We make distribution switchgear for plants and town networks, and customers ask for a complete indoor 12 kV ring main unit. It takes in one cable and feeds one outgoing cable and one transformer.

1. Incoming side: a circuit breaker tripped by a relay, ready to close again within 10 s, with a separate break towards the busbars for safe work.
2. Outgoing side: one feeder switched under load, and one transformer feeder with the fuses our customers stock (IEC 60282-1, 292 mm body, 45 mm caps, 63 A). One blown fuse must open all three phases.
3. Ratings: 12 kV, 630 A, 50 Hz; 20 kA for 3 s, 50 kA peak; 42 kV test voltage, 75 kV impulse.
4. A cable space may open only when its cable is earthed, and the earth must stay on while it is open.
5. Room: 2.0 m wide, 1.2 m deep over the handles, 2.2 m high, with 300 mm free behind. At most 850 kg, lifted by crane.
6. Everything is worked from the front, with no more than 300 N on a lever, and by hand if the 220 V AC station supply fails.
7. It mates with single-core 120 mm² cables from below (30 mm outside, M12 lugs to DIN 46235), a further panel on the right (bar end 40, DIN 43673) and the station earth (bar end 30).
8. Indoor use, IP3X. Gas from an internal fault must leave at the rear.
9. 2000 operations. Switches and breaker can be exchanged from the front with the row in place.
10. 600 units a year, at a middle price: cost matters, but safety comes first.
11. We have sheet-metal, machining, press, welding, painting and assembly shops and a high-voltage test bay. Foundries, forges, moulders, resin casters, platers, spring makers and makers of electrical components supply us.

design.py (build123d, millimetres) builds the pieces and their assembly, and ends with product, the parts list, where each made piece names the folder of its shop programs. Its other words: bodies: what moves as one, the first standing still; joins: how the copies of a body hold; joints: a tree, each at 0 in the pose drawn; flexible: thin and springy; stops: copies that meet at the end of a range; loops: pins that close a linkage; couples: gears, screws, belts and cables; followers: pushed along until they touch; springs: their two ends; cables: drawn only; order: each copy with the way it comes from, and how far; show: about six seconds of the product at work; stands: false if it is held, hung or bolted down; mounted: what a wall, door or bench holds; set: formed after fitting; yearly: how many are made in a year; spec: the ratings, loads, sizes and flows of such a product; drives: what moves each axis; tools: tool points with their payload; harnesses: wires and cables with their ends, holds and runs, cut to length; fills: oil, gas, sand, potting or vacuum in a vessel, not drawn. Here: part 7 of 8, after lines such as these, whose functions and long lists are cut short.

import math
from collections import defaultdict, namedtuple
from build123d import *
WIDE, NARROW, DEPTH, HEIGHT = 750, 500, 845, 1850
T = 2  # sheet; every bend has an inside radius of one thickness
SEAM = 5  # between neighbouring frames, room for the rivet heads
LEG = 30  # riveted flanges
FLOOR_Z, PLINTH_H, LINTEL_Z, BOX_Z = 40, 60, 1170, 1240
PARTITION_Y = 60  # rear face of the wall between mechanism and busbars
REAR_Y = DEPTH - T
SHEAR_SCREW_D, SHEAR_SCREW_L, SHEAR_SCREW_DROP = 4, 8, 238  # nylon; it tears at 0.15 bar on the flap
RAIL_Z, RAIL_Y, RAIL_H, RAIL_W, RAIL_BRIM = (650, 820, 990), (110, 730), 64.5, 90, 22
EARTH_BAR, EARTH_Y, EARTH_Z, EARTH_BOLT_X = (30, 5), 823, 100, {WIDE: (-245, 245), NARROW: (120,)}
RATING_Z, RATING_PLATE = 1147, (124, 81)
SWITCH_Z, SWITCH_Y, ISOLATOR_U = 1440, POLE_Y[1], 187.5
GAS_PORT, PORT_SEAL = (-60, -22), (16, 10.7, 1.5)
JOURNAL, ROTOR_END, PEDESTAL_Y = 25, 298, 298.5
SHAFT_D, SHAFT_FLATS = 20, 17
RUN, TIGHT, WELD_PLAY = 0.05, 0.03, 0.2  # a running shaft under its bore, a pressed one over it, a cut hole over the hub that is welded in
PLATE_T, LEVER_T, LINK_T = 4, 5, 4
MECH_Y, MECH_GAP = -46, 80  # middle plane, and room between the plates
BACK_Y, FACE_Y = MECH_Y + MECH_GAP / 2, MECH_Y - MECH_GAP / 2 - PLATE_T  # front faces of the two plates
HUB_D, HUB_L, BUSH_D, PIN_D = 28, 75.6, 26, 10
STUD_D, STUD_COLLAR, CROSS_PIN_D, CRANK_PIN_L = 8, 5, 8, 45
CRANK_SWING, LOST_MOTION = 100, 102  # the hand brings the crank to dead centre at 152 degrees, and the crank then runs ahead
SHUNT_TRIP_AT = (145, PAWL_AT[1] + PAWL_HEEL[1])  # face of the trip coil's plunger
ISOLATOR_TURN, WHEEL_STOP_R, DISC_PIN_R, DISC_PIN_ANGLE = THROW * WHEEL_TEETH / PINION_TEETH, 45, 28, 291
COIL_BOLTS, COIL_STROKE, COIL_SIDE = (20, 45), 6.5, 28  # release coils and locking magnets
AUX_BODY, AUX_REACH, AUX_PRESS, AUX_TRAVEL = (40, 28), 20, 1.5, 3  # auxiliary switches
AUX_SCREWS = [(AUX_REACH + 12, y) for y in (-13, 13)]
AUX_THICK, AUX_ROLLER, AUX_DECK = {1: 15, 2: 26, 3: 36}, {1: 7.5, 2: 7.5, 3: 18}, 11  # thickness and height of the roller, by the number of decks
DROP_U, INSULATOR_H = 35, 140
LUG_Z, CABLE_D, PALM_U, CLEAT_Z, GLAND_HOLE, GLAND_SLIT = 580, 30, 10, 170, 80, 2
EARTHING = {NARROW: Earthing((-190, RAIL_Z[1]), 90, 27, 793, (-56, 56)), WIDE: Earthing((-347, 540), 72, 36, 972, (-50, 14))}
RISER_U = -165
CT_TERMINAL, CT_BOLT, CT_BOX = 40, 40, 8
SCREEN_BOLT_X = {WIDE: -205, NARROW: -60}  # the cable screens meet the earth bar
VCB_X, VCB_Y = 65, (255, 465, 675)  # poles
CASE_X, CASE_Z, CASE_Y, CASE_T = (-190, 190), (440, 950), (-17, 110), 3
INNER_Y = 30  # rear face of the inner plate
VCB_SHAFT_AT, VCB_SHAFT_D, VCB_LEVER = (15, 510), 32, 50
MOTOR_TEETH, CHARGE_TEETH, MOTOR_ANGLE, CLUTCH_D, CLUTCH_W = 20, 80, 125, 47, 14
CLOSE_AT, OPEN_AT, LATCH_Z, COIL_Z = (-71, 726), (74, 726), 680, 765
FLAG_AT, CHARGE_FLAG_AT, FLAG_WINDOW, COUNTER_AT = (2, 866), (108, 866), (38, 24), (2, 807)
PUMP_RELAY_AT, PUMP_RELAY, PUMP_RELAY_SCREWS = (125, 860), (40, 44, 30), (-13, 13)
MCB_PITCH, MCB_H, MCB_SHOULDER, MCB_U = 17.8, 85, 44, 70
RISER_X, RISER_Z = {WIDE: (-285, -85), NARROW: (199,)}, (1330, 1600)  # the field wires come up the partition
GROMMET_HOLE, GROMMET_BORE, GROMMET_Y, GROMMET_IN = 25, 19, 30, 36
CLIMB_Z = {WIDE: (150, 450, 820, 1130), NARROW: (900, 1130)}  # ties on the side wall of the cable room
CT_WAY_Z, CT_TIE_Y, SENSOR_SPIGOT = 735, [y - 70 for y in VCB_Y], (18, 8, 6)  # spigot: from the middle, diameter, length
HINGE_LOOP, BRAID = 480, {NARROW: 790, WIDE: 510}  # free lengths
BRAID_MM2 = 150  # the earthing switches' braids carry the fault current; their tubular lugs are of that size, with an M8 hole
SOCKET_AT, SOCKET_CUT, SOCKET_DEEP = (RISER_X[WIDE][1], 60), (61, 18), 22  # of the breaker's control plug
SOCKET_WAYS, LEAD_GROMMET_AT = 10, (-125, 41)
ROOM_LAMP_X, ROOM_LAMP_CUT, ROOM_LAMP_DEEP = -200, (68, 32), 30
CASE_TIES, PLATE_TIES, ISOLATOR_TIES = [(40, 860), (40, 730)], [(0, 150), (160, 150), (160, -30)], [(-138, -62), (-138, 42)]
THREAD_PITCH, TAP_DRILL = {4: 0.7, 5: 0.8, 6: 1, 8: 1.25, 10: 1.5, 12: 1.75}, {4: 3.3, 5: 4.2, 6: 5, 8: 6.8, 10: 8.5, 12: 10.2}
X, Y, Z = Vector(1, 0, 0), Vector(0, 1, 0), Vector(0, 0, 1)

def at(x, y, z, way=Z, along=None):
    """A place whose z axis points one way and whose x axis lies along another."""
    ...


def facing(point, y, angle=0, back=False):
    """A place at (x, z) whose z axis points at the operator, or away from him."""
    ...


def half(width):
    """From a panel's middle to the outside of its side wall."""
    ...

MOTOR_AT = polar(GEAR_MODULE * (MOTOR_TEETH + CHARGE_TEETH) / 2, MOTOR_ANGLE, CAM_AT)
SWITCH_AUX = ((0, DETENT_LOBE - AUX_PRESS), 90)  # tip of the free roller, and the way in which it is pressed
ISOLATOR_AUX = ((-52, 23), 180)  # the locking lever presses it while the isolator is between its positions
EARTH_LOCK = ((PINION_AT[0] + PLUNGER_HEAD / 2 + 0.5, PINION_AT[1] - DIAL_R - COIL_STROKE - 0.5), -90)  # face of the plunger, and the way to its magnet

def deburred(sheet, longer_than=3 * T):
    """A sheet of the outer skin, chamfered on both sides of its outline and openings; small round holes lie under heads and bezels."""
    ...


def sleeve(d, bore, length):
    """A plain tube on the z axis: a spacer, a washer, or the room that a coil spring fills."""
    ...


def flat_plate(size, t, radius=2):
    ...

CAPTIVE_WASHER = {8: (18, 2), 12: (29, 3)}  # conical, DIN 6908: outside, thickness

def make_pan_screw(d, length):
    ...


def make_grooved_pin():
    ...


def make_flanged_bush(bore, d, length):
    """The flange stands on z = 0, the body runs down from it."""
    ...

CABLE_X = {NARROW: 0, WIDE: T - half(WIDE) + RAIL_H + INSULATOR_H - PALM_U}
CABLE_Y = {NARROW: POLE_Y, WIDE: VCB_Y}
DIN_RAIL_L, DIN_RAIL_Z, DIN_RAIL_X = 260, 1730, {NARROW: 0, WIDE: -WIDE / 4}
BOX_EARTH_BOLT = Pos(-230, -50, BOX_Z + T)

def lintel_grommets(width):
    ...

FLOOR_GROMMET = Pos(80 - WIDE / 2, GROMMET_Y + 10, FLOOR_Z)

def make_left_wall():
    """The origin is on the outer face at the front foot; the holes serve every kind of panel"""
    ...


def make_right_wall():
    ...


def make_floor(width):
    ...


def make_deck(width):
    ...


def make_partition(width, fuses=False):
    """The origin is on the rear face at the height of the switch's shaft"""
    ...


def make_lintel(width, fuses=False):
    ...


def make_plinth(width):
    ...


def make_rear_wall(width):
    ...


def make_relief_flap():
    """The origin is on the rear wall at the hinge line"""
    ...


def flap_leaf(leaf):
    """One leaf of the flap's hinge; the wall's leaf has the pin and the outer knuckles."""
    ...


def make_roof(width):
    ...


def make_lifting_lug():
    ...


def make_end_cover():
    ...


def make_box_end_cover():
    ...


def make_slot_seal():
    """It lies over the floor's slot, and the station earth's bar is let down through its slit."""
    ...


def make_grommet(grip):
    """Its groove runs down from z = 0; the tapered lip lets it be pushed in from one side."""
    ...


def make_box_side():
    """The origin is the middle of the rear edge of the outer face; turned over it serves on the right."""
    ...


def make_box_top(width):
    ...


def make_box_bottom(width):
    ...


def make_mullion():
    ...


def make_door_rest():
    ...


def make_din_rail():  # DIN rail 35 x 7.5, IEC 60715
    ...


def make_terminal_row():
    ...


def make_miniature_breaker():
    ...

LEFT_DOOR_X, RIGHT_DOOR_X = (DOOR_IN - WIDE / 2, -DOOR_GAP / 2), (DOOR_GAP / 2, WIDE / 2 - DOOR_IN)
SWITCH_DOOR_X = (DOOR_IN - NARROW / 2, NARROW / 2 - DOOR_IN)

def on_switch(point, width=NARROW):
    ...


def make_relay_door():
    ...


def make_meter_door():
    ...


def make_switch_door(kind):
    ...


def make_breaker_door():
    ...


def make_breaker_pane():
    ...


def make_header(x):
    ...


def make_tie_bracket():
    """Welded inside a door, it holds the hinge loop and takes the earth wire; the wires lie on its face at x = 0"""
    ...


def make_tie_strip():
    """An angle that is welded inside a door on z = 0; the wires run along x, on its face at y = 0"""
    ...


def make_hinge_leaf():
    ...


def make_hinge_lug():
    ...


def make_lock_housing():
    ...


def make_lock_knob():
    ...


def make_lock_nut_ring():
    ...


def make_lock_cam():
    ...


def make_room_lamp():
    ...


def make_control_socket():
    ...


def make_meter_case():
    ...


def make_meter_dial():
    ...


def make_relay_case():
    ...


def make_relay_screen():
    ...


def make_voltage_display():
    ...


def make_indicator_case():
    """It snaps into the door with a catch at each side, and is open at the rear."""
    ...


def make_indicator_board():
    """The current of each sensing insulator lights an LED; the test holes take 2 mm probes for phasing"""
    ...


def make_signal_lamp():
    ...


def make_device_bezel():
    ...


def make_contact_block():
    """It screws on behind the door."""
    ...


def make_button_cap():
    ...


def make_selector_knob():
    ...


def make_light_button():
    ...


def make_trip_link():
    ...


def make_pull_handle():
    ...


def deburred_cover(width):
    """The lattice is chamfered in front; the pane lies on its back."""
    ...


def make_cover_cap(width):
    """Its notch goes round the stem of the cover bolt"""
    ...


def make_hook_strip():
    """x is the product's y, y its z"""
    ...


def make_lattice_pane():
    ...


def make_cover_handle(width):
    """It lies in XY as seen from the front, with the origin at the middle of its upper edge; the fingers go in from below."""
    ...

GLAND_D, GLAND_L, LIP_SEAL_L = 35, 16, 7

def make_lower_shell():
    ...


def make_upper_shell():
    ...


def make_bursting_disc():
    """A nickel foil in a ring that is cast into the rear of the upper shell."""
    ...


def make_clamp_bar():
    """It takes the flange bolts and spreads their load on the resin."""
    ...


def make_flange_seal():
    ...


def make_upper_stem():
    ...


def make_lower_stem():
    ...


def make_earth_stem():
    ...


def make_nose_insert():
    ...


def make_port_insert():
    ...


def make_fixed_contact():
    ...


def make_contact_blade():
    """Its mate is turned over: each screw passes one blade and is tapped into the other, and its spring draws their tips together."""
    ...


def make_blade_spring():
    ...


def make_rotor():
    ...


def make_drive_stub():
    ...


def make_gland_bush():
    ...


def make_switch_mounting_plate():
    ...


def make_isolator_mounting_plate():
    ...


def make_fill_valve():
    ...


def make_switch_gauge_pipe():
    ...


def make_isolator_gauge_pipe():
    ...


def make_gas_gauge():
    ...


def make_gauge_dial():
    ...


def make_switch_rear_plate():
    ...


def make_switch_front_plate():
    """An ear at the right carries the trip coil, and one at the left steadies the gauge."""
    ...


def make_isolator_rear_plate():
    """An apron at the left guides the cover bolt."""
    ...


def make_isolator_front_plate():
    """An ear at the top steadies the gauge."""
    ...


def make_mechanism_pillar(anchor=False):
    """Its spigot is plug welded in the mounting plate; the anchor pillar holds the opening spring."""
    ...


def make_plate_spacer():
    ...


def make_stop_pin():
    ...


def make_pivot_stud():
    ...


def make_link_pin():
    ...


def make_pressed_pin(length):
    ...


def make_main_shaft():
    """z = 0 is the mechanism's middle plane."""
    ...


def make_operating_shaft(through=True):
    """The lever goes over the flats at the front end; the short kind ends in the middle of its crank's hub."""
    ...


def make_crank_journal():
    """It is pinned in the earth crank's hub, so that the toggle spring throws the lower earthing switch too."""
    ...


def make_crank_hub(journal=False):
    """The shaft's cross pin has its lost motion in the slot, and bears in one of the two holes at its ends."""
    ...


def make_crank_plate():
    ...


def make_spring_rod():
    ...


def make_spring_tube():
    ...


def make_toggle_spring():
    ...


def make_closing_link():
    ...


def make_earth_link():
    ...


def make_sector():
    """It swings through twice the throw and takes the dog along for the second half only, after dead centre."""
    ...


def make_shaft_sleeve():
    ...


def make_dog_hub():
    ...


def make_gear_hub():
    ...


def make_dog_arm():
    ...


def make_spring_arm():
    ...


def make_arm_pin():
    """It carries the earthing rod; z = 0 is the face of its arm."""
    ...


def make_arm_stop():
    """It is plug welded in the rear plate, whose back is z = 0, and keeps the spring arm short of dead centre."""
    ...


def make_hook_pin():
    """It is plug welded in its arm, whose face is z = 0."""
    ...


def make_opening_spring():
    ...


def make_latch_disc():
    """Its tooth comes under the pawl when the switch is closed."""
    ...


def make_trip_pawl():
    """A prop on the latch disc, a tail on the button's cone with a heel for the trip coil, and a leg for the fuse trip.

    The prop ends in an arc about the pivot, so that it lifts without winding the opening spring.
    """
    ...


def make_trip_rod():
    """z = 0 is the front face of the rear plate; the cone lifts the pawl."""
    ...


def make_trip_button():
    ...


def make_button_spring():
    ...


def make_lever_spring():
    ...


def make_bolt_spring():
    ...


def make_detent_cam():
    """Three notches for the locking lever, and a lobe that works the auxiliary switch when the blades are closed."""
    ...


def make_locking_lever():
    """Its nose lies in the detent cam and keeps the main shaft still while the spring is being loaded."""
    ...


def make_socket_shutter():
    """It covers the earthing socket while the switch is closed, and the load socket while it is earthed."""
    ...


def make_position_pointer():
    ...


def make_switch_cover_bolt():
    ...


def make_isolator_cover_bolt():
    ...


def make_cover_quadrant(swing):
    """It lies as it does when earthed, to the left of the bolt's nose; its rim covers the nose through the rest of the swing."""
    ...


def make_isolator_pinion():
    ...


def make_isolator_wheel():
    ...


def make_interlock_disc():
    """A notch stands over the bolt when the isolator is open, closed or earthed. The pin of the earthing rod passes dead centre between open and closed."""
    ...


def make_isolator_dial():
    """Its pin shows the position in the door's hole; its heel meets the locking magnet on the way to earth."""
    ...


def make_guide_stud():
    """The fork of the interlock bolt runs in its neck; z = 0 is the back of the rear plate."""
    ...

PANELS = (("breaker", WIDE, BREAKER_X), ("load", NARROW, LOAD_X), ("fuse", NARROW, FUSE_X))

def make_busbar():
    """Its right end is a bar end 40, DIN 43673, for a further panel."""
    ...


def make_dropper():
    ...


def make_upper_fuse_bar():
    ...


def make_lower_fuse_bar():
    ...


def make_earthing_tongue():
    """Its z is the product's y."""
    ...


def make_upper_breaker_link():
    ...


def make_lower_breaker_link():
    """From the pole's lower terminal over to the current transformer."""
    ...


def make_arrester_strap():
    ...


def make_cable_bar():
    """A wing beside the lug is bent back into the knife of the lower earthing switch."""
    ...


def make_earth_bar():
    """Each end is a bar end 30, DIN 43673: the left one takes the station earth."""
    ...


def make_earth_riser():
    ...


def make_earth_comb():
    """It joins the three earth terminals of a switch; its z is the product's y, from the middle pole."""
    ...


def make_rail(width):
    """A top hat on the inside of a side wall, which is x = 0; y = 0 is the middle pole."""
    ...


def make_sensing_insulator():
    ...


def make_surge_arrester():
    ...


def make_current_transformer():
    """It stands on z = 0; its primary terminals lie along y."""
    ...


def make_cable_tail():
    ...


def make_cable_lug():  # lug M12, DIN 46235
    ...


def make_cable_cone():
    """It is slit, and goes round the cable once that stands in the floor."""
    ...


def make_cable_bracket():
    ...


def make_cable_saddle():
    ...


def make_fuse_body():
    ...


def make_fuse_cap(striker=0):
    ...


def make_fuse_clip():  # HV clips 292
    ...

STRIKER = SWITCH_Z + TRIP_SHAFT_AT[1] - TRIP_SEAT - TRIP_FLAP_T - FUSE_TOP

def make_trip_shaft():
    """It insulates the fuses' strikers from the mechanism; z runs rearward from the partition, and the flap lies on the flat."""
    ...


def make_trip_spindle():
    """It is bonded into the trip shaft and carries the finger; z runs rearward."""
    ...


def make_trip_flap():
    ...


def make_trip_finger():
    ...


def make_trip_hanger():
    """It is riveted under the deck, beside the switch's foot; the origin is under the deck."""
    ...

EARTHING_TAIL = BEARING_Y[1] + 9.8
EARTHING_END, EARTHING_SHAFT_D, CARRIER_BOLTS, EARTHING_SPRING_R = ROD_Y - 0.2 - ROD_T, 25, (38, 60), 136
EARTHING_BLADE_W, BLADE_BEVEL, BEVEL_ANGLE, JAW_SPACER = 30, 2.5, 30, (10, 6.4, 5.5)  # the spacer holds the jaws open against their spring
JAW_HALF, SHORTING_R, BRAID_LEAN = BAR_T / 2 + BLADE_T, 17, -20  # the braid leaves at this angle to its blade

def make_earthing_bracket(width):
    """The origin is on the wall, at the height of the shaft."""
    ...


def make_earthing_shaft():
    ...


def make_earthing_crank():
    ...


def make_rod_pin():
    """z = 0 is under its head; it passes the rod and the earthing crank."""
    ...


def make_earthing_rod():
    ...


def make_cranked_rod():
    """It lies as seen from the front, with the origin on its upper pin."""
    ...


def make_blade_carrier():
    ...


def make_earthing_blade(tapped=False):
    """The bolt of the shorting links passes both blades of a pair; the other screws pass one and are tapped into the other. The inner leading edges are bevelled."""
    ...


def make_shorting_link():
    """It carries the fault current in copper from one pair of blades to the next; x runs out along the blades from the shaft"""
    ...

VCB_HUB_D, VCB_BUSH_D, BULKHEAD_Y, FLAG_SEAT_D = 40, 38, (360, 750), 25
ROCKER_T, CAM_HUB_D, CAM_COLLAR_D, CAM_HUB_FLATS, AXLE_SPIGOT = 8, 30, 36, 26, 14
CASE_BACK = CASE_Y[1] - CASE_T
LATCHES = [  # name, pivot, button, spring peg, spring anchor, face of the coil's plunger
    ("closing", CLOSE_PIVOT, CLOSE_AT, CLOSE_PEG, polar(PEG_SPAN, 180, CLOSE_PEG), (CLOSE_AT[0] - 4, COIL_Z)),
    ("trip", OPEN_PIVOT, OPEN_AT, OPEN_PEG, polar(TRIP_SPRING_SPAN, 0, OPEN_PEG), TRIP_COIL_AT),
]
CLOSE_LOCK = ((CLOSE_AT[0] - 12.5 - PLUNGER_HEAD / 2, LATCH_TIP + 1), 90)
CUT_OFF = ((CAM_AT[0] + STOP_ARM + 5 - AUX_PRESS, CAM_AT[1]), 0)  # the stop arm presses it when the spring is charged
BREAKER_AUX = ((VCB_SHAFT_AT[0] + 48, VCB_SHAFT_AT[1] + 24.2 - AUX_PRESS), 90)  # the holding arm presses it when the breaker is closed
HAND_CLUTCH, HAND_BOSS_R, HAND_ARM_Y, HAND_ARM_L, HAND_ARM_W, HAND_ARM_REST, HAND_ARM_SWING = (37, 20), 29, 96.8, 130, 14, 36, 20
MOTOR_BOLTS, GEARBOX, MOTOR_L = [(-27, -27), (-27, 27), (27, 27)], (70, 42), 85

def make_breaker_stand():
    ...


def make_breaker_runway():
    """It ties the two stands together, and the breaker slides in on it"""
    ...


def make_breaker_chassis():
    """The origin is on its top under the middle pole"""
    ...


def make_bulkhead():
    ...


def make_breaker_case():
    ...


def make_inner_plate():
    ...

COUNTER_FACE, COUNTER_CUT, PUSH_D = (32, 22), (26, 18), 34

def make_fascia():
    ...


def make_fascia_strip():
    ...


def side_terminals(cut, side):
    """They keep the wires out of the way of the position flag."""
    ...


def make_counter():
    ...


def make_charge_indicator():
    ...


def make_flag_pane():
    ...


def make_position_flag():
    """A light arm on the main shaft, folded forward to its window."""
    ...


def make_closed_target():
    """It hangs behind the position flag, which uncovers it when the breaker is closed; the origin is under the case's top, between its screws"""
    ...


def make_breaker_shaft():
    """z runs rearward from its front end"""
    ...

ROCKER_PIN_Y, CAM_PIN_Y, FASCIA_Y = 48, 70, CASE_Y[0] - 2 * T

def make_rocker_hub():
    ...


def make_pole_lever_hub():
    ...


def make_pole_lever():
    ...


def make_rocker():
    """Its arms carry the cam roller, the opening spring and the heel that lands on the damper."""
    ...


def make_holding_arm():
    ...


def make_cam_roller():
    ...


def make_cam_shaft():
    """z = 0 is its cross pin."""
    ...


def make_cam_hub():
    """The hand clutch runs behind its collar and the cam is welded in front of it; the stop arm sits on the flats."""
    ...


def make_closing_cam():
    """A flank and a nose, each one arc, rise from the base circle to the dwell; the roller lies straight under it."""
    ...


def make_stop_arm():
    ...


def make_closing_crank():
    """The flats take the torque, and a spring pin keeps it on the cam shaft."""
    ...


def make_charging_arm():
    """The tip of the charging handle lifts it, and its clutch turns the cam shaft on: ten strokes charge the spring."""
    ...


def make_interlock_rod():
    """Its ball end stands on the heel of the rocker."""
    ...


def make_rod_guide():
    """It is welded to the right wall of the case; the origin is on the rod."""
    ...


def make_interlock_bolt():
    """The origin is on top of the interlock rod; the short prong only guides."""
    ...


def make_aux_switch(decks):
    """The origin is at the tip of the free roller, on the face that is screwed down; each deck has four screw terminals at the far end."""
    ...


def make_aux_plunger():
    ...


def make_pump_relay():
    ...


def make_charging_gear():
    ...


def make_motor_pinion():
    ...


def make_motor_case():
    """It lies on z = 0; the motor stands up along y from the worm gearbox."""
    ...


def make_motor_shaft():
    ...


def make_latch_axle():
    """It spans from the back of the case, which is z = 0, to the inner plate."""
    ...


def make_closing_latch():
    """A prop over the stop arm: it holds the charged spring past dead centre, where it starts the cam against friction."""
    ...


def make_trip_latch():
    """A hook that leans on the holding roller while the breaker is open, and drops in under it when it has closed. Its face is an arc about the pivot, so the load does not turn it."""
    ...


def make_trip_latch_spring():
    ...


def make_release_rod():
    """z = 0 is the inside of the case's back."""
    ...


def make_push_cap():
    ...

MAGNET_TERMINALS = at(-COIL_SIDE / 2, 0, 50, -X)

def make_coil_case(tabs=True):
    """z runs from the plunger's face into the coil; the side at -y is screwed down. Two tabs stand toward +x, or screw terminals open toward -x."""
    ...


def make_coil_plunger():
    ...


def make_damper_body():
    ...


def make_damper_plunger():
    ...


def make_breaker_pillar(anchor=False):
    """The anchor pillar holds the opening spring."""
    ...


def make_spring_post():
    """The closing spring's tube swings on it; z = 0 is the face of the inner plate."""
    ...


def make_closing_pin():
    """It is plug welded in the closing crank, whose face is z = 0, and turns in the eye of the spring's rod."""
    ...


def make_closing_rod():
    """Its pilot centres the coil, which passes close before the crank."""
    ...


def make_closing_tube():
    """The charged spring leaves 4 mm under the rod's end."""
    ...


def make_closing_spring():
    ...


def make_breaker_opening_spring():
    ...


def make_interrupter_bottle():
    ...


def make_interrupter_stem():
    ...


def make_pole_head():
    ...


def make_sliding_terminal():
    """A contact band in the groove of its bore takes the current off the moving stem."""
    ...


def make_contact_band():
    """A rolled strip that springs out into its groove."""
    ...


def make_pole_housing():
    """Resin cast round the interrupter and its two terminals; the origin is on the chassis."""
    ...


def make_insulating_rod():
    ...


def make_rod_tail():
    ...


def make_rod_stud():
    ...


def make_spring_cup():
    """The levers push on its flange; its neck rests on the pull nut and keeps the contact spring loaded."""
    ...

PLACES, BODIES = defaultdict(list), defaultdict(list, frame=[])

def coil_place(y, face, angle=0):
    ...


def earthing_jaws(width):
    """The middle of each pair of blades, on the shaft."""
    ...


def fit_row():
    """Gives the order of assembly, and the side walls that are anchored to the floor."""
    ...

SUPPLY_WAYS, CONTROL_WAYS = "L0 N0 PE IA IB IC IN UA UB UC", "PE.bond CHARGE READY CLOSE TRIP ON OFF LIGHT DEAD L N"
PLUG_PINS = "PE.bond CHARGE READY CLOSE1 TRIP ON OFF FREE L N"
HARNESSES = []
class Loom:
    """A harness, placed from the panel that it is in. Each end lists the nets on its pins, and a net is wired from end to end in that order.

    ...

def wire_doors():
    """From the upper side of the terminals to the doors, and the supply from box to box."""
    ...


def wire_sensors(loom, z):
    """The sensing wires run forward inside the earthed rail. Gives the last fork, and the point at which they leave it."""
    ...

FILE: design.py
def wire_breaker_panel():
    """To the lower side of the terminals: supply and measuring wires on the left, the breaker's lead on the right."""
    loom, wall = Loom("Supply and measuring wiring", "breaker"), T - half(WIDE)
    entry, (grommet, lead_grommet) = FLOOR_GROMMET.position, [place.position for place in lintel_grommets(WIDE)]
    supply = loom.end("station supply", None, Pos(entry - Z * 30), "L0 N0 PE", by="open")
    climb = [loom.on_wall(GROMMET_Y, z, Z, 7 if z > CT_WAY_Z else 5) for z in CLIMB_Z[WIDE]]
    riser = [loom.on_partition(RISER_X[WIDE][0], z, Z, 7) for z in RISER_Z]
    way = []
    for phase, y, tie in list(zip("ABC", VCB_Y, CT_TIE_Y))[::-1]:
        box = loom.end(f"transformer {phase}", "Current transformer", at(wall + RAIL_H + CT_BOX, y, CT_WAY_Z, -X), f"I{phase} IN", 16)
        if way:
            loom.run(box, box := loom.fork((wall + 5, y - 25, CT_WAY_Z), Y))
        way += [box, loom.on_wall(tie, CT_WAY_Z, Y, 4)]
    loom.run(*way, (wall + 7, GROMMET_Y + 25, CT_WAY_Z + 8), climb[2])
    loom.run(*wire_sensors(loom, RAIL_Z[0]), (wall + 16, GROMMET_Y, CT_WAY_Z), climb[2])
    loom.run(supply, entry + Z * 25, *climb, grommet - Z * 20, grommet + Z * 15, riser[0], cover="sleeve")
    loom.run(*riser, loom.terminals(-1, SUPPLY_WAYS), cover="ties")

    loom = Loom("Breaker lead", "breaker")
    riser = [loom.on_partition(RISER_X[WIDE][1], z, Z, 7.5) for z in RISER_Z]
    plug = loom.end("plug", "Control socket", Pos(*SOCKET_AT, CASE_Z[1] + 9), PLUG_PINS, by=f"pluggable 5.08 {SOCKET_WAYS}")
    terminals = loom.terminals(-1, CONTROL_WAYS)
    loom.run(plug, lead_grommet - Z * 40, lead_grommet + Z * 15, riser[0], cover="sleeve")
    fork = loom.fork((DIN_RAIL_X[WIDE] + MCB_U, GROMMET_Y, RISER_Z[1] + 45), X)
    tap = loom.fork((RISER_X[WIDE][1], PARTITION_Y - T - 7.5, SWITCH_Z + 50), Z)
    loom.run(riser[0], tap, riser[1], fork, terminals, cover="ties")
    loom.run(fork, loom.protection(-1))
    loom.run(riser[0], (ROOM_LAMP_X + 25, GROMMET_Y + 8, RISER_Z[0] - 10), loom.end("lamp", "Room lamp", Pos(ROOM_LAMP_X, GROMMET_Y, BOX_Z + ROOM_LAMP_DEEP), "LIGHT N", 10))
    loom.run(riser[0], (RISER_X[WIDE][1] - 45, 0, BOX_Z + 15), loom.end("box earth", "Bolt M8x16", BOX_EARTH_BOLT * at(0, 0, 0, X, Z), "PE.bond", by="ring M8"))
    wire_isolator(loom, tap)


def wire_isolator(loom, tap):
    """The travel switch breaks the closing circuit and drops the closing lock; the voltage display frees the earthing lock."""
    origin, y = Pos(ISOLATOR_U, 0, SWITCH_Z), FACE_Y - 3
    (x, low), (_, high) = [on_switch(point, WIDE) for point in ISOLATOR_TIES]
    lower, upper = [loom.tie("Isolator front plate", (x, y, z), Z) for z in (low, high)]
    magnet = loom.end("earthing lock", "Locking magnet", origin * coil_place(FACE_Y, *EARTH_LOCK) * MAGNET_TERMINALS, "DEAD N", 10)
    loom.run(magnet, (x, y - 6, low - 30), lower, upper)
    for deck, nets in enumerate(("- - CLOSE CLOSE1", "- - L FREE")):
        loom.run(upper, loom.end(f"travel deck {deck + 1}", "Double limit switch", origin * aux_terminals(ISOLATOR_AUX, FACE_Y - AUX_ROLLER[2] - AUX_DECK * deck), nets, 9))
    loom.run(tap, (RISER_X[WIDE][1] + 12, GROMMET_Y + 5, high + 45), (x - 50, MECH_Y, high + 45), (x - 20, y - 4, high + 35), upper, cover="sleeve")


def wire_breaker():
    """Inside the breaker: the limit switch stops the motor, and the auxiliary switch cuts off each coil when its work is done.

    A closing order passes the anti-pumping relay, the charged spring's contact and the open breaker's; once the breaker has closed, the relay holds itself until the order ends.
    """
    loom, y = Loom("Breaker wiring", "breaker", after="Interlock rod-1"), CASE_BACK - 8
    upper, lower = [loom.tie("Breaker case", (x, y, z), Z) for x, z in CASE_TIES]
    socket = loom.end("socket", "Control socket", at(*SOCKET_AT, CASE_Z[1] - SOCKET_DEEP, -Z), PLUG_PINS, 5.08)
    fork, taps = loom.fork((58, 74, 635), Z), [loom.fork((x, y - 6, 895), X) for x in (-35, 5)]
    middle = loom.fork((CASE_TIES[0][0], y, COIL_Z + 25), Z)
    loom.run(socket, (SOCKET_AT[0] + 8, 68, 897), *taps, (CASE_TIES[0][0] - 4, y, 895), upper, middle, lower, (52, 74, 675), fork)
    for piece, point, cut, side, nets in (("Charge indicator", CHARGE_FLAG_AT, FLAG_WINDOW, -1, "READY N"), ("Operations counter", COUNTER_AT, COUNTER_CUT, 1, "ON N")):
        loom.run(upper, (58, 60, 815), (62, 12, (point[1] + 815) / 2), loom.end(piece.lower(), piece, facing(point, FASCIA_Y) * side_terminals(cut, side), nets, 6))
    top = MOTOR_AT[1] + GEARBOX[0] / 2 + MOTOR_L
    motor = loom.end("motor", "Charging motor case", Pos(MOTOR_AT[0], INNER_Y - PLATE_T - GEARBOX[1] / 2, top), "MOTOR N PE.bond", 8)
    loom.run(upper, (0, 70, 830), (MOTOR_AT[0] + 20, 55, 835), (MOTOR_AT[0], 10, 820), motor)
    for (name, _, button, *_, face), net in zip(LATCHES, ("CLOSE2", "TRIP2")):
        coil, side = coil_tabs(face, CASE_BACK), math.copysign(15, button[0])
        loom.run(middle, (40 + side, y - 8, 815), (coil.position.X - side, coil.position.Y, 825), loom.end(f"{name} coil", "Release coil", coil, f"{net} N", COIL_BOLTS[1] - COIL_BOLTS[0], "spade 4.8"))
    loom.run(taps[0], (-20, y - 6, 870), (-40, y - 6, 836), loom.end("closing lock", "Locking magnet", coil_place(CASE_BACK, *CLOSE_LOCK) * MAGNET_TERMINALS, "FREE N", 10))
    relay = facing(PUMP_RELAY_AT, CASE_BACK) * at(-PUMP_RELAY[0] / 2, 0, PUMP_RELAY[2] / 2, -X)
    loom.run(taps[1], (50, y - 10, 910), (78, y - 7, 865), loom.end("anti-pumping relay", "Anti-pumping relay", relay, "CLOSE1 CLOSE3 HOLD N", 7.5))  # common, break, make with coil, coil
    for deck, nets in enumerate(("L READY CHARGE MOTOR", "CLOSE3 CLOSE4 - -")):
        level = CASE_BACK - AUX_ROLLER[2] - AUX_DECK * deck
        loom.run(fork, (33, level - 7, 598), (33, level, 570 - 9 * deck), loom.end(f"cut-off deck {deck + 1}", "Double limit switch", aux_terminals(CUT_OFF, level), nets, 9))
    for deck, nets in enumerate(("CLOSE1 HOLD - -", "L ON CLOSE4 CLOSE2", "TRIP TRIP2 L OFF")):
        loom.run(fork, loom.end(f"auxiliary deck {deck + 1}", "Auxiliary switch", aux_terminals(BREAKER_AUX, CASE_BACK - AUX_ROLLER[3] - AUX_DECK * (deck - 1)), nets, 9))


def aux_terminals(switch, y):
    """The first two close when the roller is pressed, the other two open."""
    return facing(switch[0], y, switch[1]) * at(AUX_REACH + AUX_BODY[1], 0, 0, X)


def coil_tabs(face, y):
    return Pos(face[0] + sum(COIL_BOLTS) / 2, y - COIL_SIDE / 2, face[1] + COIL_SIDE / 2 + 8)


def wire_switch_panel(tag):
    """To the lower side of the terminals: the sensing wires, and the trip circuit of the switch-fuse."""
    loom, grommet = Loom(f"{tag.capitalize()} panel sensing wires", tag), lintel_grommets(NARROW)[0].position
    climb, riser = [loom.on_wall(GROMMET_Y, z, Z, 3) for z in CLIMB_Z[NARROW]], [loom.on_partition(RISER_X[NARROW][0], z, Z, 4.5) for z in RISER_Z]
    loom.run(*wire_sensors(loom, RAIL_Z[1]), *climb, grommet - Z * 20, grommet + Z * 15, *riser, (170, 44, 1668), (0, 46, 1668), loom.terminals(-1, "UA UB UC"), cover="ties")
    if tag == "fuse":
        loom, y, z = Loom("Fuse trip wiring", tag), FACE_Y - 3, 1662
        ties = [loom.tie("Switch front plate", (u, y, SWITCH_Z + v), Z) for u, v in PLATE_TIES]
        fork = loom.fork((20, -10, z), Y)
        loom.run(loom.protection(-1), fork)
        loom.run(loom.terminals(-1, "TRIP ON L N"), fork)
        switch = loom.end("position switch", "Limit switch", Pos(0, 0, SWITCH_Z) * aux_terminals(SWITCH_AUX, FACE_Y - AUX_THICK[1] / 2), "L ON - -", 9)
        coil = loom.end("trip coil", "Release coil", coil_tabs(on_switch(SHUNT_TRIP_AT), FACE_Y), "TRIP N", COIL_BOLTS[1] - COIL_BOLTS[0], "spade 4.8")
        loom.run(fork, (0, y, z), ties[0], switch)
        loom.run(fork, (80, MECH_Y, z), (PLATE_TIES[1][0], y, z), *ties[1:], coil)

def wire_earths(tag):
    """The cable screens, and the braid of the lower earthing switch."""
    loom = Loom(f"{tag.capitalize()} panel cable screens", tag)
    x, bolt = CABLE_X[loom.width] - 21, SCREEN_BOLT_X[loom.width]
    lug = loom.end("screen lug", "Bolt M8x16", at(bolt, EARTH_Y, EARTH_Z, Z, -Y), "PE", by="ring M8")
    forks = [loom.fork((x - 40, y + 90, CLEAT_Z + 40), Y) for y in CABLE_Y[loom.width][1:]]
    for phase, y, fork in zip("ABC", CABLE_Y[loom.width], [forks[0], *forks]):
        loom.reached["PE"] = f"{lug}.1"
        tail = loom.end(f"screen {phase}", "Cable tail", at(x, y, CLEAT_Z + 90, -X), "PE", by="lead", wire="16 mm2 flex green-yellow")
        loom.run(tail, (x - 38, y + 30, CLEAT_Z + 65), fork)
    loom.run(*forks, (bolt, EARTH_Y - 15, CLEAT_Z + 15), lug)
    if tag != "load":
        loom = Loom("Earthing braid" if tag == "fuse" else "Cable earthing braid", tag)
        (u, z), bolt = EARTHING[loom.width].axis, RISER_U if tag == "fuse" else EARTH_BOLT_X[WIDE][0]
        root = earthing_jaws(loom.width)[-1] * Pos(CARRIER_BOLTS[0], 0, -JAW_HALF) * Rot(0, 0, BRAID_LEAN)
        blade = loom.end("earthing blade", "Nut M8", root * at(0, 0, 0, X, -Z), "PE", by="ring M8", mm2=BRAID_MM2)
        bar = loom.end("earth bar", "Nut M8", at(bolt, EARTH_Y, EARTH_Z, Z, -Y), "PE", by="ring M8", wire=f"{BRAID_MM2} mm2 flex green-yellow", mm2=BRAID_MM2)
        loom.slack(blade, BRAID[loom.width], (u + 50, EARTHING_TAIL + 20, z / 2), bar)


def wire_row():
    wire_breaker()
    wire_breaker_panel()
    for tag, width, _ in PANELS:
        wire_earths(tag)
        if width == NARROW:
            wire_switch_panel(tag)
    wire_doors()
    return HARNESSES


GALVANISED, SHEET, MILD, S355 = "galvanised steel DX51D", "steel DC01", "mild steel S235", "structural steel S355"
C45, FREE_CUTTING, COPPER = "steel C45", "free-cutting steel 11SMnPb30", "copper ETP"
ALLOY, CASE_HARDENING, HEADING = "alloy steel 42CrMo4", "case-hardening steel 16MnCr5", "bolt steel 23MnB4"
ZINC, GREY, WHITE, RED, EPOXY = "zinc steel", "#b9c2d1 paint", "#dde0ea paint", "#96384a paint", "#5e2420 plastic"


def made(folder, material, finish, *threads):
    return {"folder": folder, "material": material, "finish": finish, **({"threads": list(threads)} if threads else {})}


def bought(name, material, finish, grams, *threads):
    return {"bought": name, "material": material, "finish": finish, "grams": grams, **({"threads": list(threads)} if threads else {})}


def threaded(d, start, way, length, pitch=None, male=True):
    return {"male": male, "d": d, "pitch": pitch or THREAD_PITCH[d], "from": list(start), "to": list(Vector(start) + way * length)}


def tapped(d, start, way, length, pitch=None):
    return threaded(d, start, way, length, pitch, male=False)


def washer_bolt(d, length, grams):
    return bought(f"hex bolt M{d} x {length}, 8.8, with captive conical spring washer, DIN 6900-5", "steel", ZINC, grams, threaded(d, (0, 0, 0), -Z, length - CAPTIVE_WASHER[d][1]))


PLATE, RESIN = "aluminium 5052-H32", "#93321e plastic"
DEVICE_THREAD = threaded(22, (0, 0, 0), -Z, 22, 1.5)
AUX_THREADS = [tapped(5, (x, y, 0), Z, 9) for x, y in AUX_SCREWS]
COIL_THREADS = [tapped(5, (0, -COIL_SIDE / 2, z), Y, 8) for z in COIL_BOLTS]
CT_THREADS = [tapped(12, (x, 0, 0), Z, 26) for x in (-CT_BOLT, CT_BOLT)] + [tapped(12, (0, y, INSULATOR_H), -Z, 26) for y in (-CT_TERMINAL, CT_TERMINAL)]
RELAY = "overcurrent and earth fault relay, inputs 5 A, supply 220 V 8 W, panel hole 148 x 68"
AMMETER = "moving-iron panel ammeter 80 x 80, 600/5 A"
LOCK = "quarter-turn cabinet lock with oval knob, barrel 19, cam 40"
PUSH_BUTTON = "push button head 22 mm with chromed bezel, spring return"
SELECTOR = "selector head 22 mm with chromed bezel, three detents"
FUSE = "HV fuse 12 kV 63 A 31.5 kA, 292 x 66, with striker"
MOTOR = "worm gear motor 220 V 70 W, 20 rpm, 15 N m, suppressed with chokes and capacitors"
COIL = "push solenoid 220 V 200 W short duty, stroke 6.5"
MAGNET = "locking solenoid 220 V 8 W continuous duty, stroke 6.5, sprung out when dead"
DAMPER = "oil damper 32, stroke 8, spring return"
LIMIT_SWITCH = "roller plunger limit switch, 1 NO + 1 NC, 10 A 230 V, spring return"
DOUBLE_SWITCH = "roller plunger limit switch, 2 NO + 2 NC, 10 A 230 V, spring return"
AUX_SWITCH = "roller plunger auxiliary switch, 3 NO + 3 NC, 10 A 230 V, spring return"
INTERRUPTER = "vacuum interrupter 12 kV 630 A 20 kA"

ORDER, ANCHORED = fit_row()


def copies(piece, shape):
    return [place * shape for place in PLACES[piece]]


if __name__ == "__main__":
    assembly = Compound(children=[
        *copies("Left wall", deburred(make_left_wall())),  # Left wall
        *copies("Right wall", deburred(make_right_wall())),  # Right wall
        *copies("Wide floor", deburred(make_floor(WIDE), 3 * LEG)),  # Wide floor
        *copies("Narrow floor", deburred(make_floor(NARROW), 3 * LEG)),  # Narrow floor
        *copies("Wide deck", make_deck(WIDE)),  # Wide deck
        *copies("Narrow deck", make_deck(NARROW)),  # Narrow deck
        *copies("Wide partition", make_partition(WIDE)),  # Wide partition
        *copies("Narrow partition", make_partition(NARROW)),  # Narrow partition
        *copies("Fuse partition", make_partition(NARROW, fuses=True)),  # Fuse partition
        *copies("Wide lintel", make_lintel(WIDE)),  # Wide lintel
        *copies("Narrow lintel", make_lintel(NARROW)),  # Narrow lintel
        *copies("Fuse lintel", make_lintel(NARROW, fuses=True)),  # Fuse lintel
        *copies("Wide plinth", deburred(make_plinth(WIDE))),  # Wide plinth
        *copies("Narrow plinth", deburred(make_plinth(NARROW))),  # Narrow plinth
        *copies("Wide rear wall", deburred(make_rear_wall(WIDE))),  # Wide rear wall
        *copies("Narrow rear wall", deburred(make_rear_wall(NARROW))),  # Narrow rear wall
        *copies("Relief flap", deburred(make_relief_flap())),  # Relief flap
        *copies("Flap hinge wall leaf", flap_leaf(1)),  # Flap hinge wall leaf
        *copies("Flap hinge flap leaf", flap_leaf(-1)),  # Flap hinge flap leaf
        *copies("Shear screw", make_pan_screw(SHEAR_SCREW_D, SHEAR_SCREW_L)),  # Shear screw
        *copies("Wide roof", deburred(make_roof(WIDE))),  # Wide roof
        *copies("Narrow roof", deburred(make_roof(NARROW))),  # Narrow roof
        *copies("Lifting lug", make_lifting_lug()),  # Lifting lug
        *copies("End cover", deburred(make_end_cover())),  # End cover
        *copies("Box end cover", deburred(make_box_end_cover())),  # Box end cover
        *copies("Coupling spacer", sleeve(20, 8.4, SEAM)),  # Coupling spacer
        *copies("Box side", deburred(make_box_side())),  # Box side
        *copies("Wide box top", deburred(make_box_top(WIDE))),  # Wide box top
        *copies("Narrow box top", deburred(make_box_top(NARROW))),  # Narrow box top
        *copies("Wide box bottom", deburred(make_box_bottom(WIDE))),  # Wide box bottom
        *copies("Narrow box bottom", deburred(make_box_bottom(NARROW))),  # Narrow box bottom
        *copies("Mullion", make_mullion()),  # Mullion
        *copies("Door rest", make_door_rest()),  # Door rest
        *copies("Grommet", make_grommet(T)),  # Grommet
        *copies("Box grommet", make_grommet(SEAM + 2 * T)),  # Box grommet
        *copies("Slot seal", make_slot_seal()),  # Slot seal
        *copies("DIN rail", make_din_rail()),  # DIN rail
        *copies("Terminal row", make_terminal_row()),  # Terminal row
        *copies("Miniature circuit breaker", make_miniature_breaker()),  # Miniature circuit breaker
        *copies("Room lamp", make_room_lamp()),  # Room lamp
        *copies("Relay door", deburred(make_relay_door())),  # Relay door
        *copies("Meter door", deburred(make_meter_door())),  # Meter door
        *copies("Load door", deburred(make_switch_door("load"))),  # Load door
        *copies("Fuse door", deburred(make_switch_door("fuse"))),  # Fuse door
        *copies("Breaker door", deburred(make_breaker_door())),  # Breaker door
        *copies("Breaker door pane", make_breaker_pane()),  # Breaker door pane
        *copies("Tie bracket", make_tie_bracket()),  # Tie bracket
        *copies("Tie strip", make_tie_strip()),  # Tie strip
        *copies("Sight pane", flat_plate((30, 19), 1)),  # Sight pane
        *copies("Short header strip", deburred(make_header(LEFT_DOOR_X))),  # Short header strip
        *copies("Long header strip", deburred(make_header(SWITCH_DOOR_X))),  # Long header strip
        *copies("Instruction plate", flat_plate((88, 98), 1)),  # Instruction plate
        *copies("Switch instruction plate", flat_plate((84, 116), 1)),  # Switch instruction plate
        *copies("Position plate", flat_plate((101, 54), 1)),  # Position plate
        *copies("Warning plate", flat_plate((88, 62), 1)),  # Warning plate
        *copies("Load tag", flat_plate((24, 30), 1)),  # Load tag
        *copies("Earth tag", flat_plate((24, 30), 1)),  # Earth tag
        *copies("Legend plate", flat_plate((50, 16), 1)),  # Legend plate
        *copies("Hinge leaf", make_hinge_leaf()),  # Hinge leaf
        *copies("Hinge lug", make_hinge_lug()),  # Hinge lug
        *copies("Lock housing", make_lock_housing()),  # Lock housing
        *copies("Lock knob", make_lock_knob()),  # Lock knob
        *copies("Lock ring nut", make_lock_nut_ring()),  # Lock ring nut
        *copies("Lock cam", make_lock_cam()),  # Lock cam
        *copies("Pull handle", make_pull_handle()),  # Pull handle
        *copies("Protection relay", make_relay_case()),  # Protection relay
        *copies("Relay screen", make_relay_screen()),  # Relay screen
        *copies("Voltage display", make_voltage_display()),  # Voltage display
        *copies("Ammeter", make_meter_case()),  # Ammeter
        *copies("Ammeter dial", make_meter_dial()),  # Ammeter dial
        *copies("Indicator case", make_indicator_case()),  # Indicator case
        *copies("Indicator board", make_indicator_board()),  # Indicator board
        *copies("Board screw", make_pan_screw(2.9, 6.5)),  # Board screw
        *copies("Amber lamp", make_signal_lamp()),  # Amber lamp
        *copies("Red lamp", make_signal_lamp()),  # Red lamp
        *copies("Green lamp", make_signal_lamp()),  # Green lamp
        *copies("Lamp nut", sleeve(29, 22, 5)),  # Lamp nut
        *copies("Button bezel", make_device_bezel()),  # Button bezel
        *copies("Red button", make_button_cap()),  # Red button
        *copies("Green button", make_button_cap()),  # Green button
        *copies("Selector bezel", make_device_bezel()),  # Selector bezel
        *copies("Selector knob", make_selector_knob()),  # Selector knob
        *copies("Contact block", make_contact_block()),  # Contact block
        *copies("Trip link", make_trip_link()),  # Trip link
        *copies("Light button", make_light_button()),  # Light button
        *copies("Light button nut", sleeve(16, 12, 3)),  # Light button nut
        *copies("Wide cable cover", deburred_cover(WIDE)),  # Wide cable cover
        *copies("Narrow cable cover", deburred_cover(NARROW)),  # Narrow cable cover
        *copies("Wide cover cap", make_cover_cap(WIDE)),  # Wide cover cap
        *copies("Narrow cover cap", make_cover_cap(NARROW)),  # Narrow cover cap
        *copies("Hook strip", make_hook_strip()),  # Hook strip
        *copies("Lattice pane", make_lattice_pane()),  # Lattice pane
        *copies("Wide cover handle", make_cover_handle(WIDE)),  # Wide cover handle
        *copies("Narrow cover handle", make_cover_handle(NARROW)),  # Narrow cover handle
        *copies("Rating plate", flat_plate(RATING_PLATE, 1, 4)),  # Rating plate
        *copies("Lower shell", make_lower_shell()),  # Lower shell
        *copies("Upper shell", make_upper_shell()),  # Upper shell
        *copies("Rotor", make_rotor()),  # Rotor
        *copies("Upper terminal stem", make_upper_stem()),  # Upper terminal stem
        *copies("Lower terminal stem", make_lower_stem()),  # Lower terminal stem
        *copies("Earth terminal stem", make_earth_stem()),  # Earth terminal stem
        *copies("Nose insert", make_nose_insert()),  # Nose insert
        *copies("Port insert", make_port_insert()),  # Port insert
        *copies("Fixed contact", make_fixed_contact()),  # Fixed contact
        *copies("Contact blade", make_contact_blade()),  # Contact blade
        *copies("Blade spring", make_blade_spring()),  # Blade spring
        *copies("Flange clamp bar", make_clamp_bar()),  # Flange clamp bar
        *copies("Flange seal", make_flange_seal()),  # Flange seal
        *copies("Bursting disc", make_bursting_disc()),  # Bursting disc
        *copies("Port seal", sleeve(*PORT_SEAL)),  # Port seal
        *copies("Shaft seal", sleeve(GLAND_D, JOURNAL - RUN, LIP_SEAL_L)),  # Shaft seal
        *copies("Gland bush", make_gland_bush()),  # Gland bush
        *copies("Drive stub", make_drive_stub()),  # Drive stub
        *copies("Switch mounting plate", make_switch_mounting_plate()),  # Switch mounting plate
        *copies("Isolator mounting plate", make_isolator_mounting_plate()),  # Isolator mounting plate
        *copies("Fill valve", make_fill_valve()),  # Fill valve
        *copies("Switch gauge pipe", make_switch_gauge_pipe()),  # Switch gauge pipe
        *copies("Isolator gauge pipe", make_isolator_gauge_pipe()),  # Isolator gauge pipe
        *copies("Gas gauge", make_gas_gauge()),  # Gas gauge
        *copies("Gas gauge dial", make_gauge_dial()),  # Gas gauge dial
        *copies("Switch rear plate", make_switch_rear_plate()),  # Switch rear plate
        *copies("Switch front plate", make_switch_front_plate()),  # Switch front plate
        *copies("Isolator rear plate", make_isolator_rear_plate()),  # Isolator rear plate
        *copies("Isolator front plate", make_isolator_front_plate()),  # Isolator front plate
        *copies("Mechanism pillar", make_mechanism_pillar()),  # Mechanism pillar
        *copies("Switch anchor pillar", make_mechanism_pillar(anchor=True)),  # Switch anchor pillar
        *copies("Plate spacer", make_plate_spacer()),  # Plate spacer
        *copies("Stop pin", make_stop_pin()),  # Stop pin
        *copies("Pivot stud", make_pivot_stud()),  # Pivot stud
        *copies("Link pin", make_link_pin()),  # Link pin
        *copies("Crank pin", make_pressed_pin(CRANK_PIN_L)),  # Crank pin
        *copies("Main shaft", make_main_shaft()),  # Main shaft
        *copies("Operating shaft", make_operating_shaft()),  # Operating shaft
        *copies("Short operating shaft", make_operating_shaft(through=False)),  # Short operating shaft
        *copies("Crank journal", make_crank_journal()),  # Crank journal
        *copies("Crank hub", make_crank_hub()),  # Crank hub
        *copies("Coupled crank hub", make_crank_hub(journal=True)),  # Coupled crank hub
        *copies("Crank plate", make_crank_plate()),  # Crank plate
        *copies("Spring rod", make_spring_rod()),  # Spring rod
        *copies("Spring tube", make_spring_tube()),  # Spring tube
        *copies("Toggle spring", make_toggle_spring()),  # Toggle spring
        *copies("Closing link", make_closing_link()),  # Closing link
        *copies("Earth link", make_earth_link()),  # Earth link
        *copies("Sector", make_sector()),  # Sector
        *copies("Shaft sleeve", make_shaft_sleeve()),  # Shaft sleeve
        *copies("Dog hub", make_dog_hub()),  # Dog hub
        *copies("Dog arm", make_dog_arm()),  # Dog arm
        *copies("Spring arm", make_spring_arm()),  # Spring arm
        *copies("Arm pin", make_arm_pin()),  # Arm pin
        *copies("Arm stop", make_arm_stop()),  # Arm stop
        *copies("Hook pin", make_hook_pin()),  # Hook pin
        *copies("Opening spring", make_opening_spring()),  # Opening spring
        *copies("Latch disc", make_latch_disc()),  # Latch disc
        *copies("Trip pawl", make_trip_pawl()),  # Trip pawl
        *copies("Trip rod", make_trip_rod()),  # Trip rod
        *copies("Trip button", make_trip_button()),  # Trip button
        *copies("Button spring", make_button_spring()),  # Button spring
        *copies("Lever spring", make_lever_spring()),  # Lever spring
        *copies("Detent cam", make_detent_cam()),  # Detent cam
        *copies("Locking lever", make_locking_lever()),  # Locking lever
        *copies("Socket shutter", make_socket_shutter()),  # Socket shutter
        *copies("Position pointer", make_position_pointer()),  # Position pointer
        *copies("Switch cover bolt", make_switch_cover_bolt()),  # Switch cover bolt
        *copies("Isolator cover bolt", make_isolator_cover_bolt()),  # Isolator cover bolt
        *copies("Switch cover quadrant", make_cover_quadrant(CRANK_SWING)),  # Switch cover quadrant
        *copies("Isolator cover quadrant", make_cover_quadrant(2 * ISOLATOR_TURN)),  # Isolator cover quadrant
        *copies("Bolt spring", make_bolt_spring()),  # Bolt spring
        *copies("Gear hub", make_gear_hub()),  # Gear hub
        *copies("Isolator pinion", make_isolator_pinion()),  # Isolator pinion
        *copies("Isolator wheel", make_isolator_wheel()),  # Isolator wheel
        *copies("Interlock disc", make_interlock_disc()),  # Interlock disc
        *copies("Isolator dial", make_isolator_dial()),  # Isolator dial
        *copies("Grooved pin", make_grooved_pin()),  # Grooved pin
        *copies("Guide stud", make_guide_stud()),  # Guide stud
        *copies("Interlock bolt", make_interlock_bolt()),  # Interlock bolt
        *copies("Shaft bush", make_flanged_bush(SHAFT_D, BUSH_D, PLATE_T)),  # Shaft bush
        *copies("Limit switch", make_aux_switch(1)),  # Limit switch
        *copies("Limit switch roller", make_aux_plunger()),  # Limit switch roller
        *copies("Double limit switch", make_aux_switch(2)),  # Double limit switch
        *copies("Double limit switch roller", make_aux_plunger()),  # Double limit switch roller
        *copies("Locking magnet", make_coil_case(tabs=False)),  # Locking magnet
        *copies("Locking magnet plunger", make_coil_plunger()),  # Locking magnet plunger
        *copies("Busbar A", make_busbar()),  # Busbar A
        *copies("Busbar B", make_busbar()),  # Busbar B
        *copies("Busbar C", make_busbar()),  # Busbar C
        *copies("Dropper", make_dropper()),  # Dropper
        *copies("Upper fuse bar", make_upper_fuse_bar()),  # Upper fuse bar
        *copies("Lower fuse bar", make_lower_fuse_bar()),  # Lower fuse bar
        *copies("Earthing tongue", make_earthing_tongue()),  # Earthing tongue
        *copies("Upper breaker link", make_upper_breaker_link()),  # Upper breaker link
        *copies("Lower breaker link", make_lower_breaker_link()),  # Lower breaker link
        *copies("Arrester strap", make_arrester_strap()),  # Arrester strap
        *copies("Cable bar", make_cable_bar()),  # Cable bar
        *copies("Earth bar", make_earth_bar()),  # Earth bar
        *copies("Earth riser", make_earth_riser()),  # Earth riser
        *copies("Earth comb", make_earth_comb()),  # Earth comb
        *copies("Earth bar spacer", sleeve(20, 8.4, REAR_Y - EARTH_Y - EARTH_BAR[1])),  # Earth bar spacer
        *copies("Breaker panel rail", make_rail(WIDE)),  # Breaker panel rail
        *copies("Switch panel rail", make_rail(NARROW)),  # Switch panel rail
        *copies("Sensing insulator", make_sensing_insulator()),  # Sensing insulator
        *copies("Current transformer", make_current_transformer()),  # Current transformer
        *copies("Surge arrester", make_surge_arrester()),  # Surge arrester
        *copies("Cable tail", make_cable_tail()),  # Cable tail
        *copies("Cable lug", make_cable_lug()),  # Cable lug
        *copies("Cable cone", make_cable_cone()),  # Cable cone
        *copies("Cable bracket", make_cable_bracket()),  # Cable bracket
        *copies("Cable saddle", make_cable_saddle()),  # Cable saddle
        *copies("Fuse body", make_fuse_body()),  # Fuse body
        *copies("Fuse cap", make_fuse_cap()),  # Fuse cap
        *copies("Fuse striker cap", make_fuse_cap(STRIKER)),  # Fuse striker cap
        *copies("Fuse clip", make_fuse_clip()),  # Fuse clip
        *copies("Trip shaft", make_trip_shaft()),  # Trip shaft
        *copies("Trip spindle", make_trip_spindle()),  # Trip spindle
        *copies("Trip flap", make_trip_flap()),  # Trip flap
        *copies("Trip finger", make_trip_finger()),  # Trip finger
        *copies("Trip hanger", make_trip_hanger()),  # Trip hanger
        *copies("Earthing bracket", make_earthing_bracket(NARROW)),  # Earthing bracket
        *copies("Short earthing bracket", make_earthing_bracket(WIDE)),  # Short earthing bracket
        *copies("Earthing shaft", make_earthing_shaft()),  # Earthing shaft
        *copies("Earthing crank", make_earthing_crank()),  # Earthing crank
        *copies("Earthing rod", make_earthing_rod()),  # Earthing rod
        *copies("Cranked earthing rod", make_cranked_rod()),  # Cranked earthing rod
        *copies("Rod pin", make_rod_pin()),  # Rod pin
        *copies("Blade carrier", make_blade_carrier()),  # Blade carrier
        *copies("Earthing blade", make_earthing_blade()),  # Earthing blade
        *copies("Tapped earthing blade", make_earthing_blade(tapped=True)),  # Tapped earthing blade
        *copies("Shorting link", make_shorting_link()),  # Shorting link
        *copies("Jaw spacer", sleeve(*JAW_SPACER)),  # Jaw spacer
        *copies("Breaker stand", make_breaker_stand()),  # Breaker stand
        *copies("Breaker runway", make_breaker_runway()),  # Breaker runway
        *copies("Breaker chassis", make_breaker_chassis()),  # Breaker chassis
        *copies("Bulkhead", make_bulkhead()),  # Bulkhead
        *copies("Breaker case", make_breaker_case()),  # Breaker case
        *copies("Rod guide", make_rod_guide()),  # Rod guide
        *copies("Inner plate", make_inner_plate()),  # Inner plate
        *copies("Breaker fascia", make_fascia()),  # Breaker fascia
        *copies("Fascia strip", make_fascia_strip()),  # Fascia strip
        *copies("Position flag", make_position_flag()),  # Position flag
        *copies("Closed target", make_closed_target()),  # Closed target
        *copies("Flag pane", make_flag_pane()),  # Flag pane
        *copies("Operations counter", make_counter()),  # Operations counter
        *copies("Charge indicator", make_charge_indicator()),  # Charge indicator
        *copies("Control socket", make_control_socket()),  # Control socket
        *copies("Breaker shaft", make_breaker_shaft()),  # Breaker shaft
        *copies("Breaker shaft bush", make_flanged_bush(VCB_SHAFT_D, VCB_BUSH_D, PLATE_T)),  # Breaker shaft bush
        *copies("Rocker hub", make_rocker_hub()),  # Rocker hub
        *copies("Rocker", make_rocker()),  # Rocker
        *copies("Holding arm", make_holding_arm()),  # Holding arm
        *copies("Cam roller", make_cam_roller()),  # Cam roller
        *copies("Pole lever hub", make_pole_lever_hub()),  # Pole lever hub
        *copies("Pole lever", make_pole_lever()),  # Pole lever
        *copies("Cam shaft", make_cam_shaft()),  # Cam shaft
        *copies("Cam hub", make_cam_hub()),  # Cam hub
        *copies("Closing cam", make_closing_cam()),  # Closing cam
        *copies("Stop arm", make_stop_arm()),  # Stop arm
        *copies("Closing crank", make_closing_crank()),  # Closing crank
        *copies("Charging arm", make_charging_arm()),  # Charging arm
        *copies("Hand clutch", sleeve(HAND_CLUTCH[0], CAM_HUB_D + RUN, HAND_CLUTCH[1])),  # Hand clutch
        *copies("Charging gear", make_charging_gear()),  # Charging gear
        *copies("One-way clutch", sleeve(CLUTCH_D + TIGHT, SHAFT_D - RUN - TIGHT, CLUTCH_W)),  # One-way clutch
        *copies("Motor pinion", make_motor_pinion()),  # Motor pinion
        *copies("Charging motor case", make_motor_case()),  # Charging motor case
        *copies("Charging motor shaft", make_motor_shaft()),  # Charging motor shaft
        *copies("Latch axle", make_latch_axle()),  # Latch axle
        *copies("Closing latch", make_closing_latch()),  # Closing latch
        *copies("Trip latch", make_trip_latch()),  # Trip latch
        *copies("Trip latch spring", make_trip_latch_spring()),  # Trip latch spring
        *copies("Release rod", make_release_rod()),  # Release rod
        *copies("Breaker closing button", make_push_cap()),  # Breaker closing button
        *copies("Breaker trip button", make_push_cap()),  # Breaker trip button
        *copies("Release coil", make_coil_case()),  # Release coil
        *copies("Release coil plunger", make_coil_plunger()),  # Release coil plunger
        *copies("Auxiliary switch", make_aux_switch(3)),  # Auxiliary switch
        *copies("Auxiliary switch roller", make_aux_plunger()),  # Auxiliary switch roller
        *copies("Anti-pumping relay", make_pump_relay()),  # Anti-pumping relay
        *copies("Damper body", make_damper_body()),  # Damper body
        *copies("Damper plunger", make_damper_plunger()),  # Damper plunger
        *copies("Breaker pillar", make_breaker_pillar()),  # Breaker pillar
        *copies("Breaker anchor pillar", make_breaker_pillar(anchor=True)),  # Breaker anchor pillar
        *copies("Spring post", make_spring_post()),  # Spring post
        *copies("Closing crank pin", make_closing_pin()),  # Closing crank pin
        *copies("Closing spring rod", make_closing_rod()),  # Closing spring rod
        *copies("Closing spring tube", make_closing_tube()),  # Closing spring tube
        *copies("Closing spring", make_closing_spring()),  # Closing spring
        *copies("Breaker opening spring", make_breaker_opening_spring()),  # Breaker opening spring
        *copies("Interlock rod", make_interlock_rod()),  # Interlock rod
        *copies("Vacuum interrupter bottle", make_interrupter_bottle()),  # Vacuum interrupter bottle
        *copies("Vacuum interrupter stem", make_interrupter_stem()),  # Vacuum interrupter stem
        *copies("Pole head", make_pole_head()),  # Pole head
        *copies("Sliding terminal", make_sliding_terminal()),  # Sliding terminal
        *copies("Contact band", make_contact_band()),  # Contact band
        *copies("Pole housing", make_pole_housing()),  # Pole housing
        *copies("Insulating rod", make_insulating_rod()),  # Insulating rod
        *copies("Rod tail", make_rod_tail()),  # Rod tail
        *copies("Rod stud", make_rod_stud()),  # Rod stud
        *copies("Spring cup", make_spring_cup()),  # Spring cup
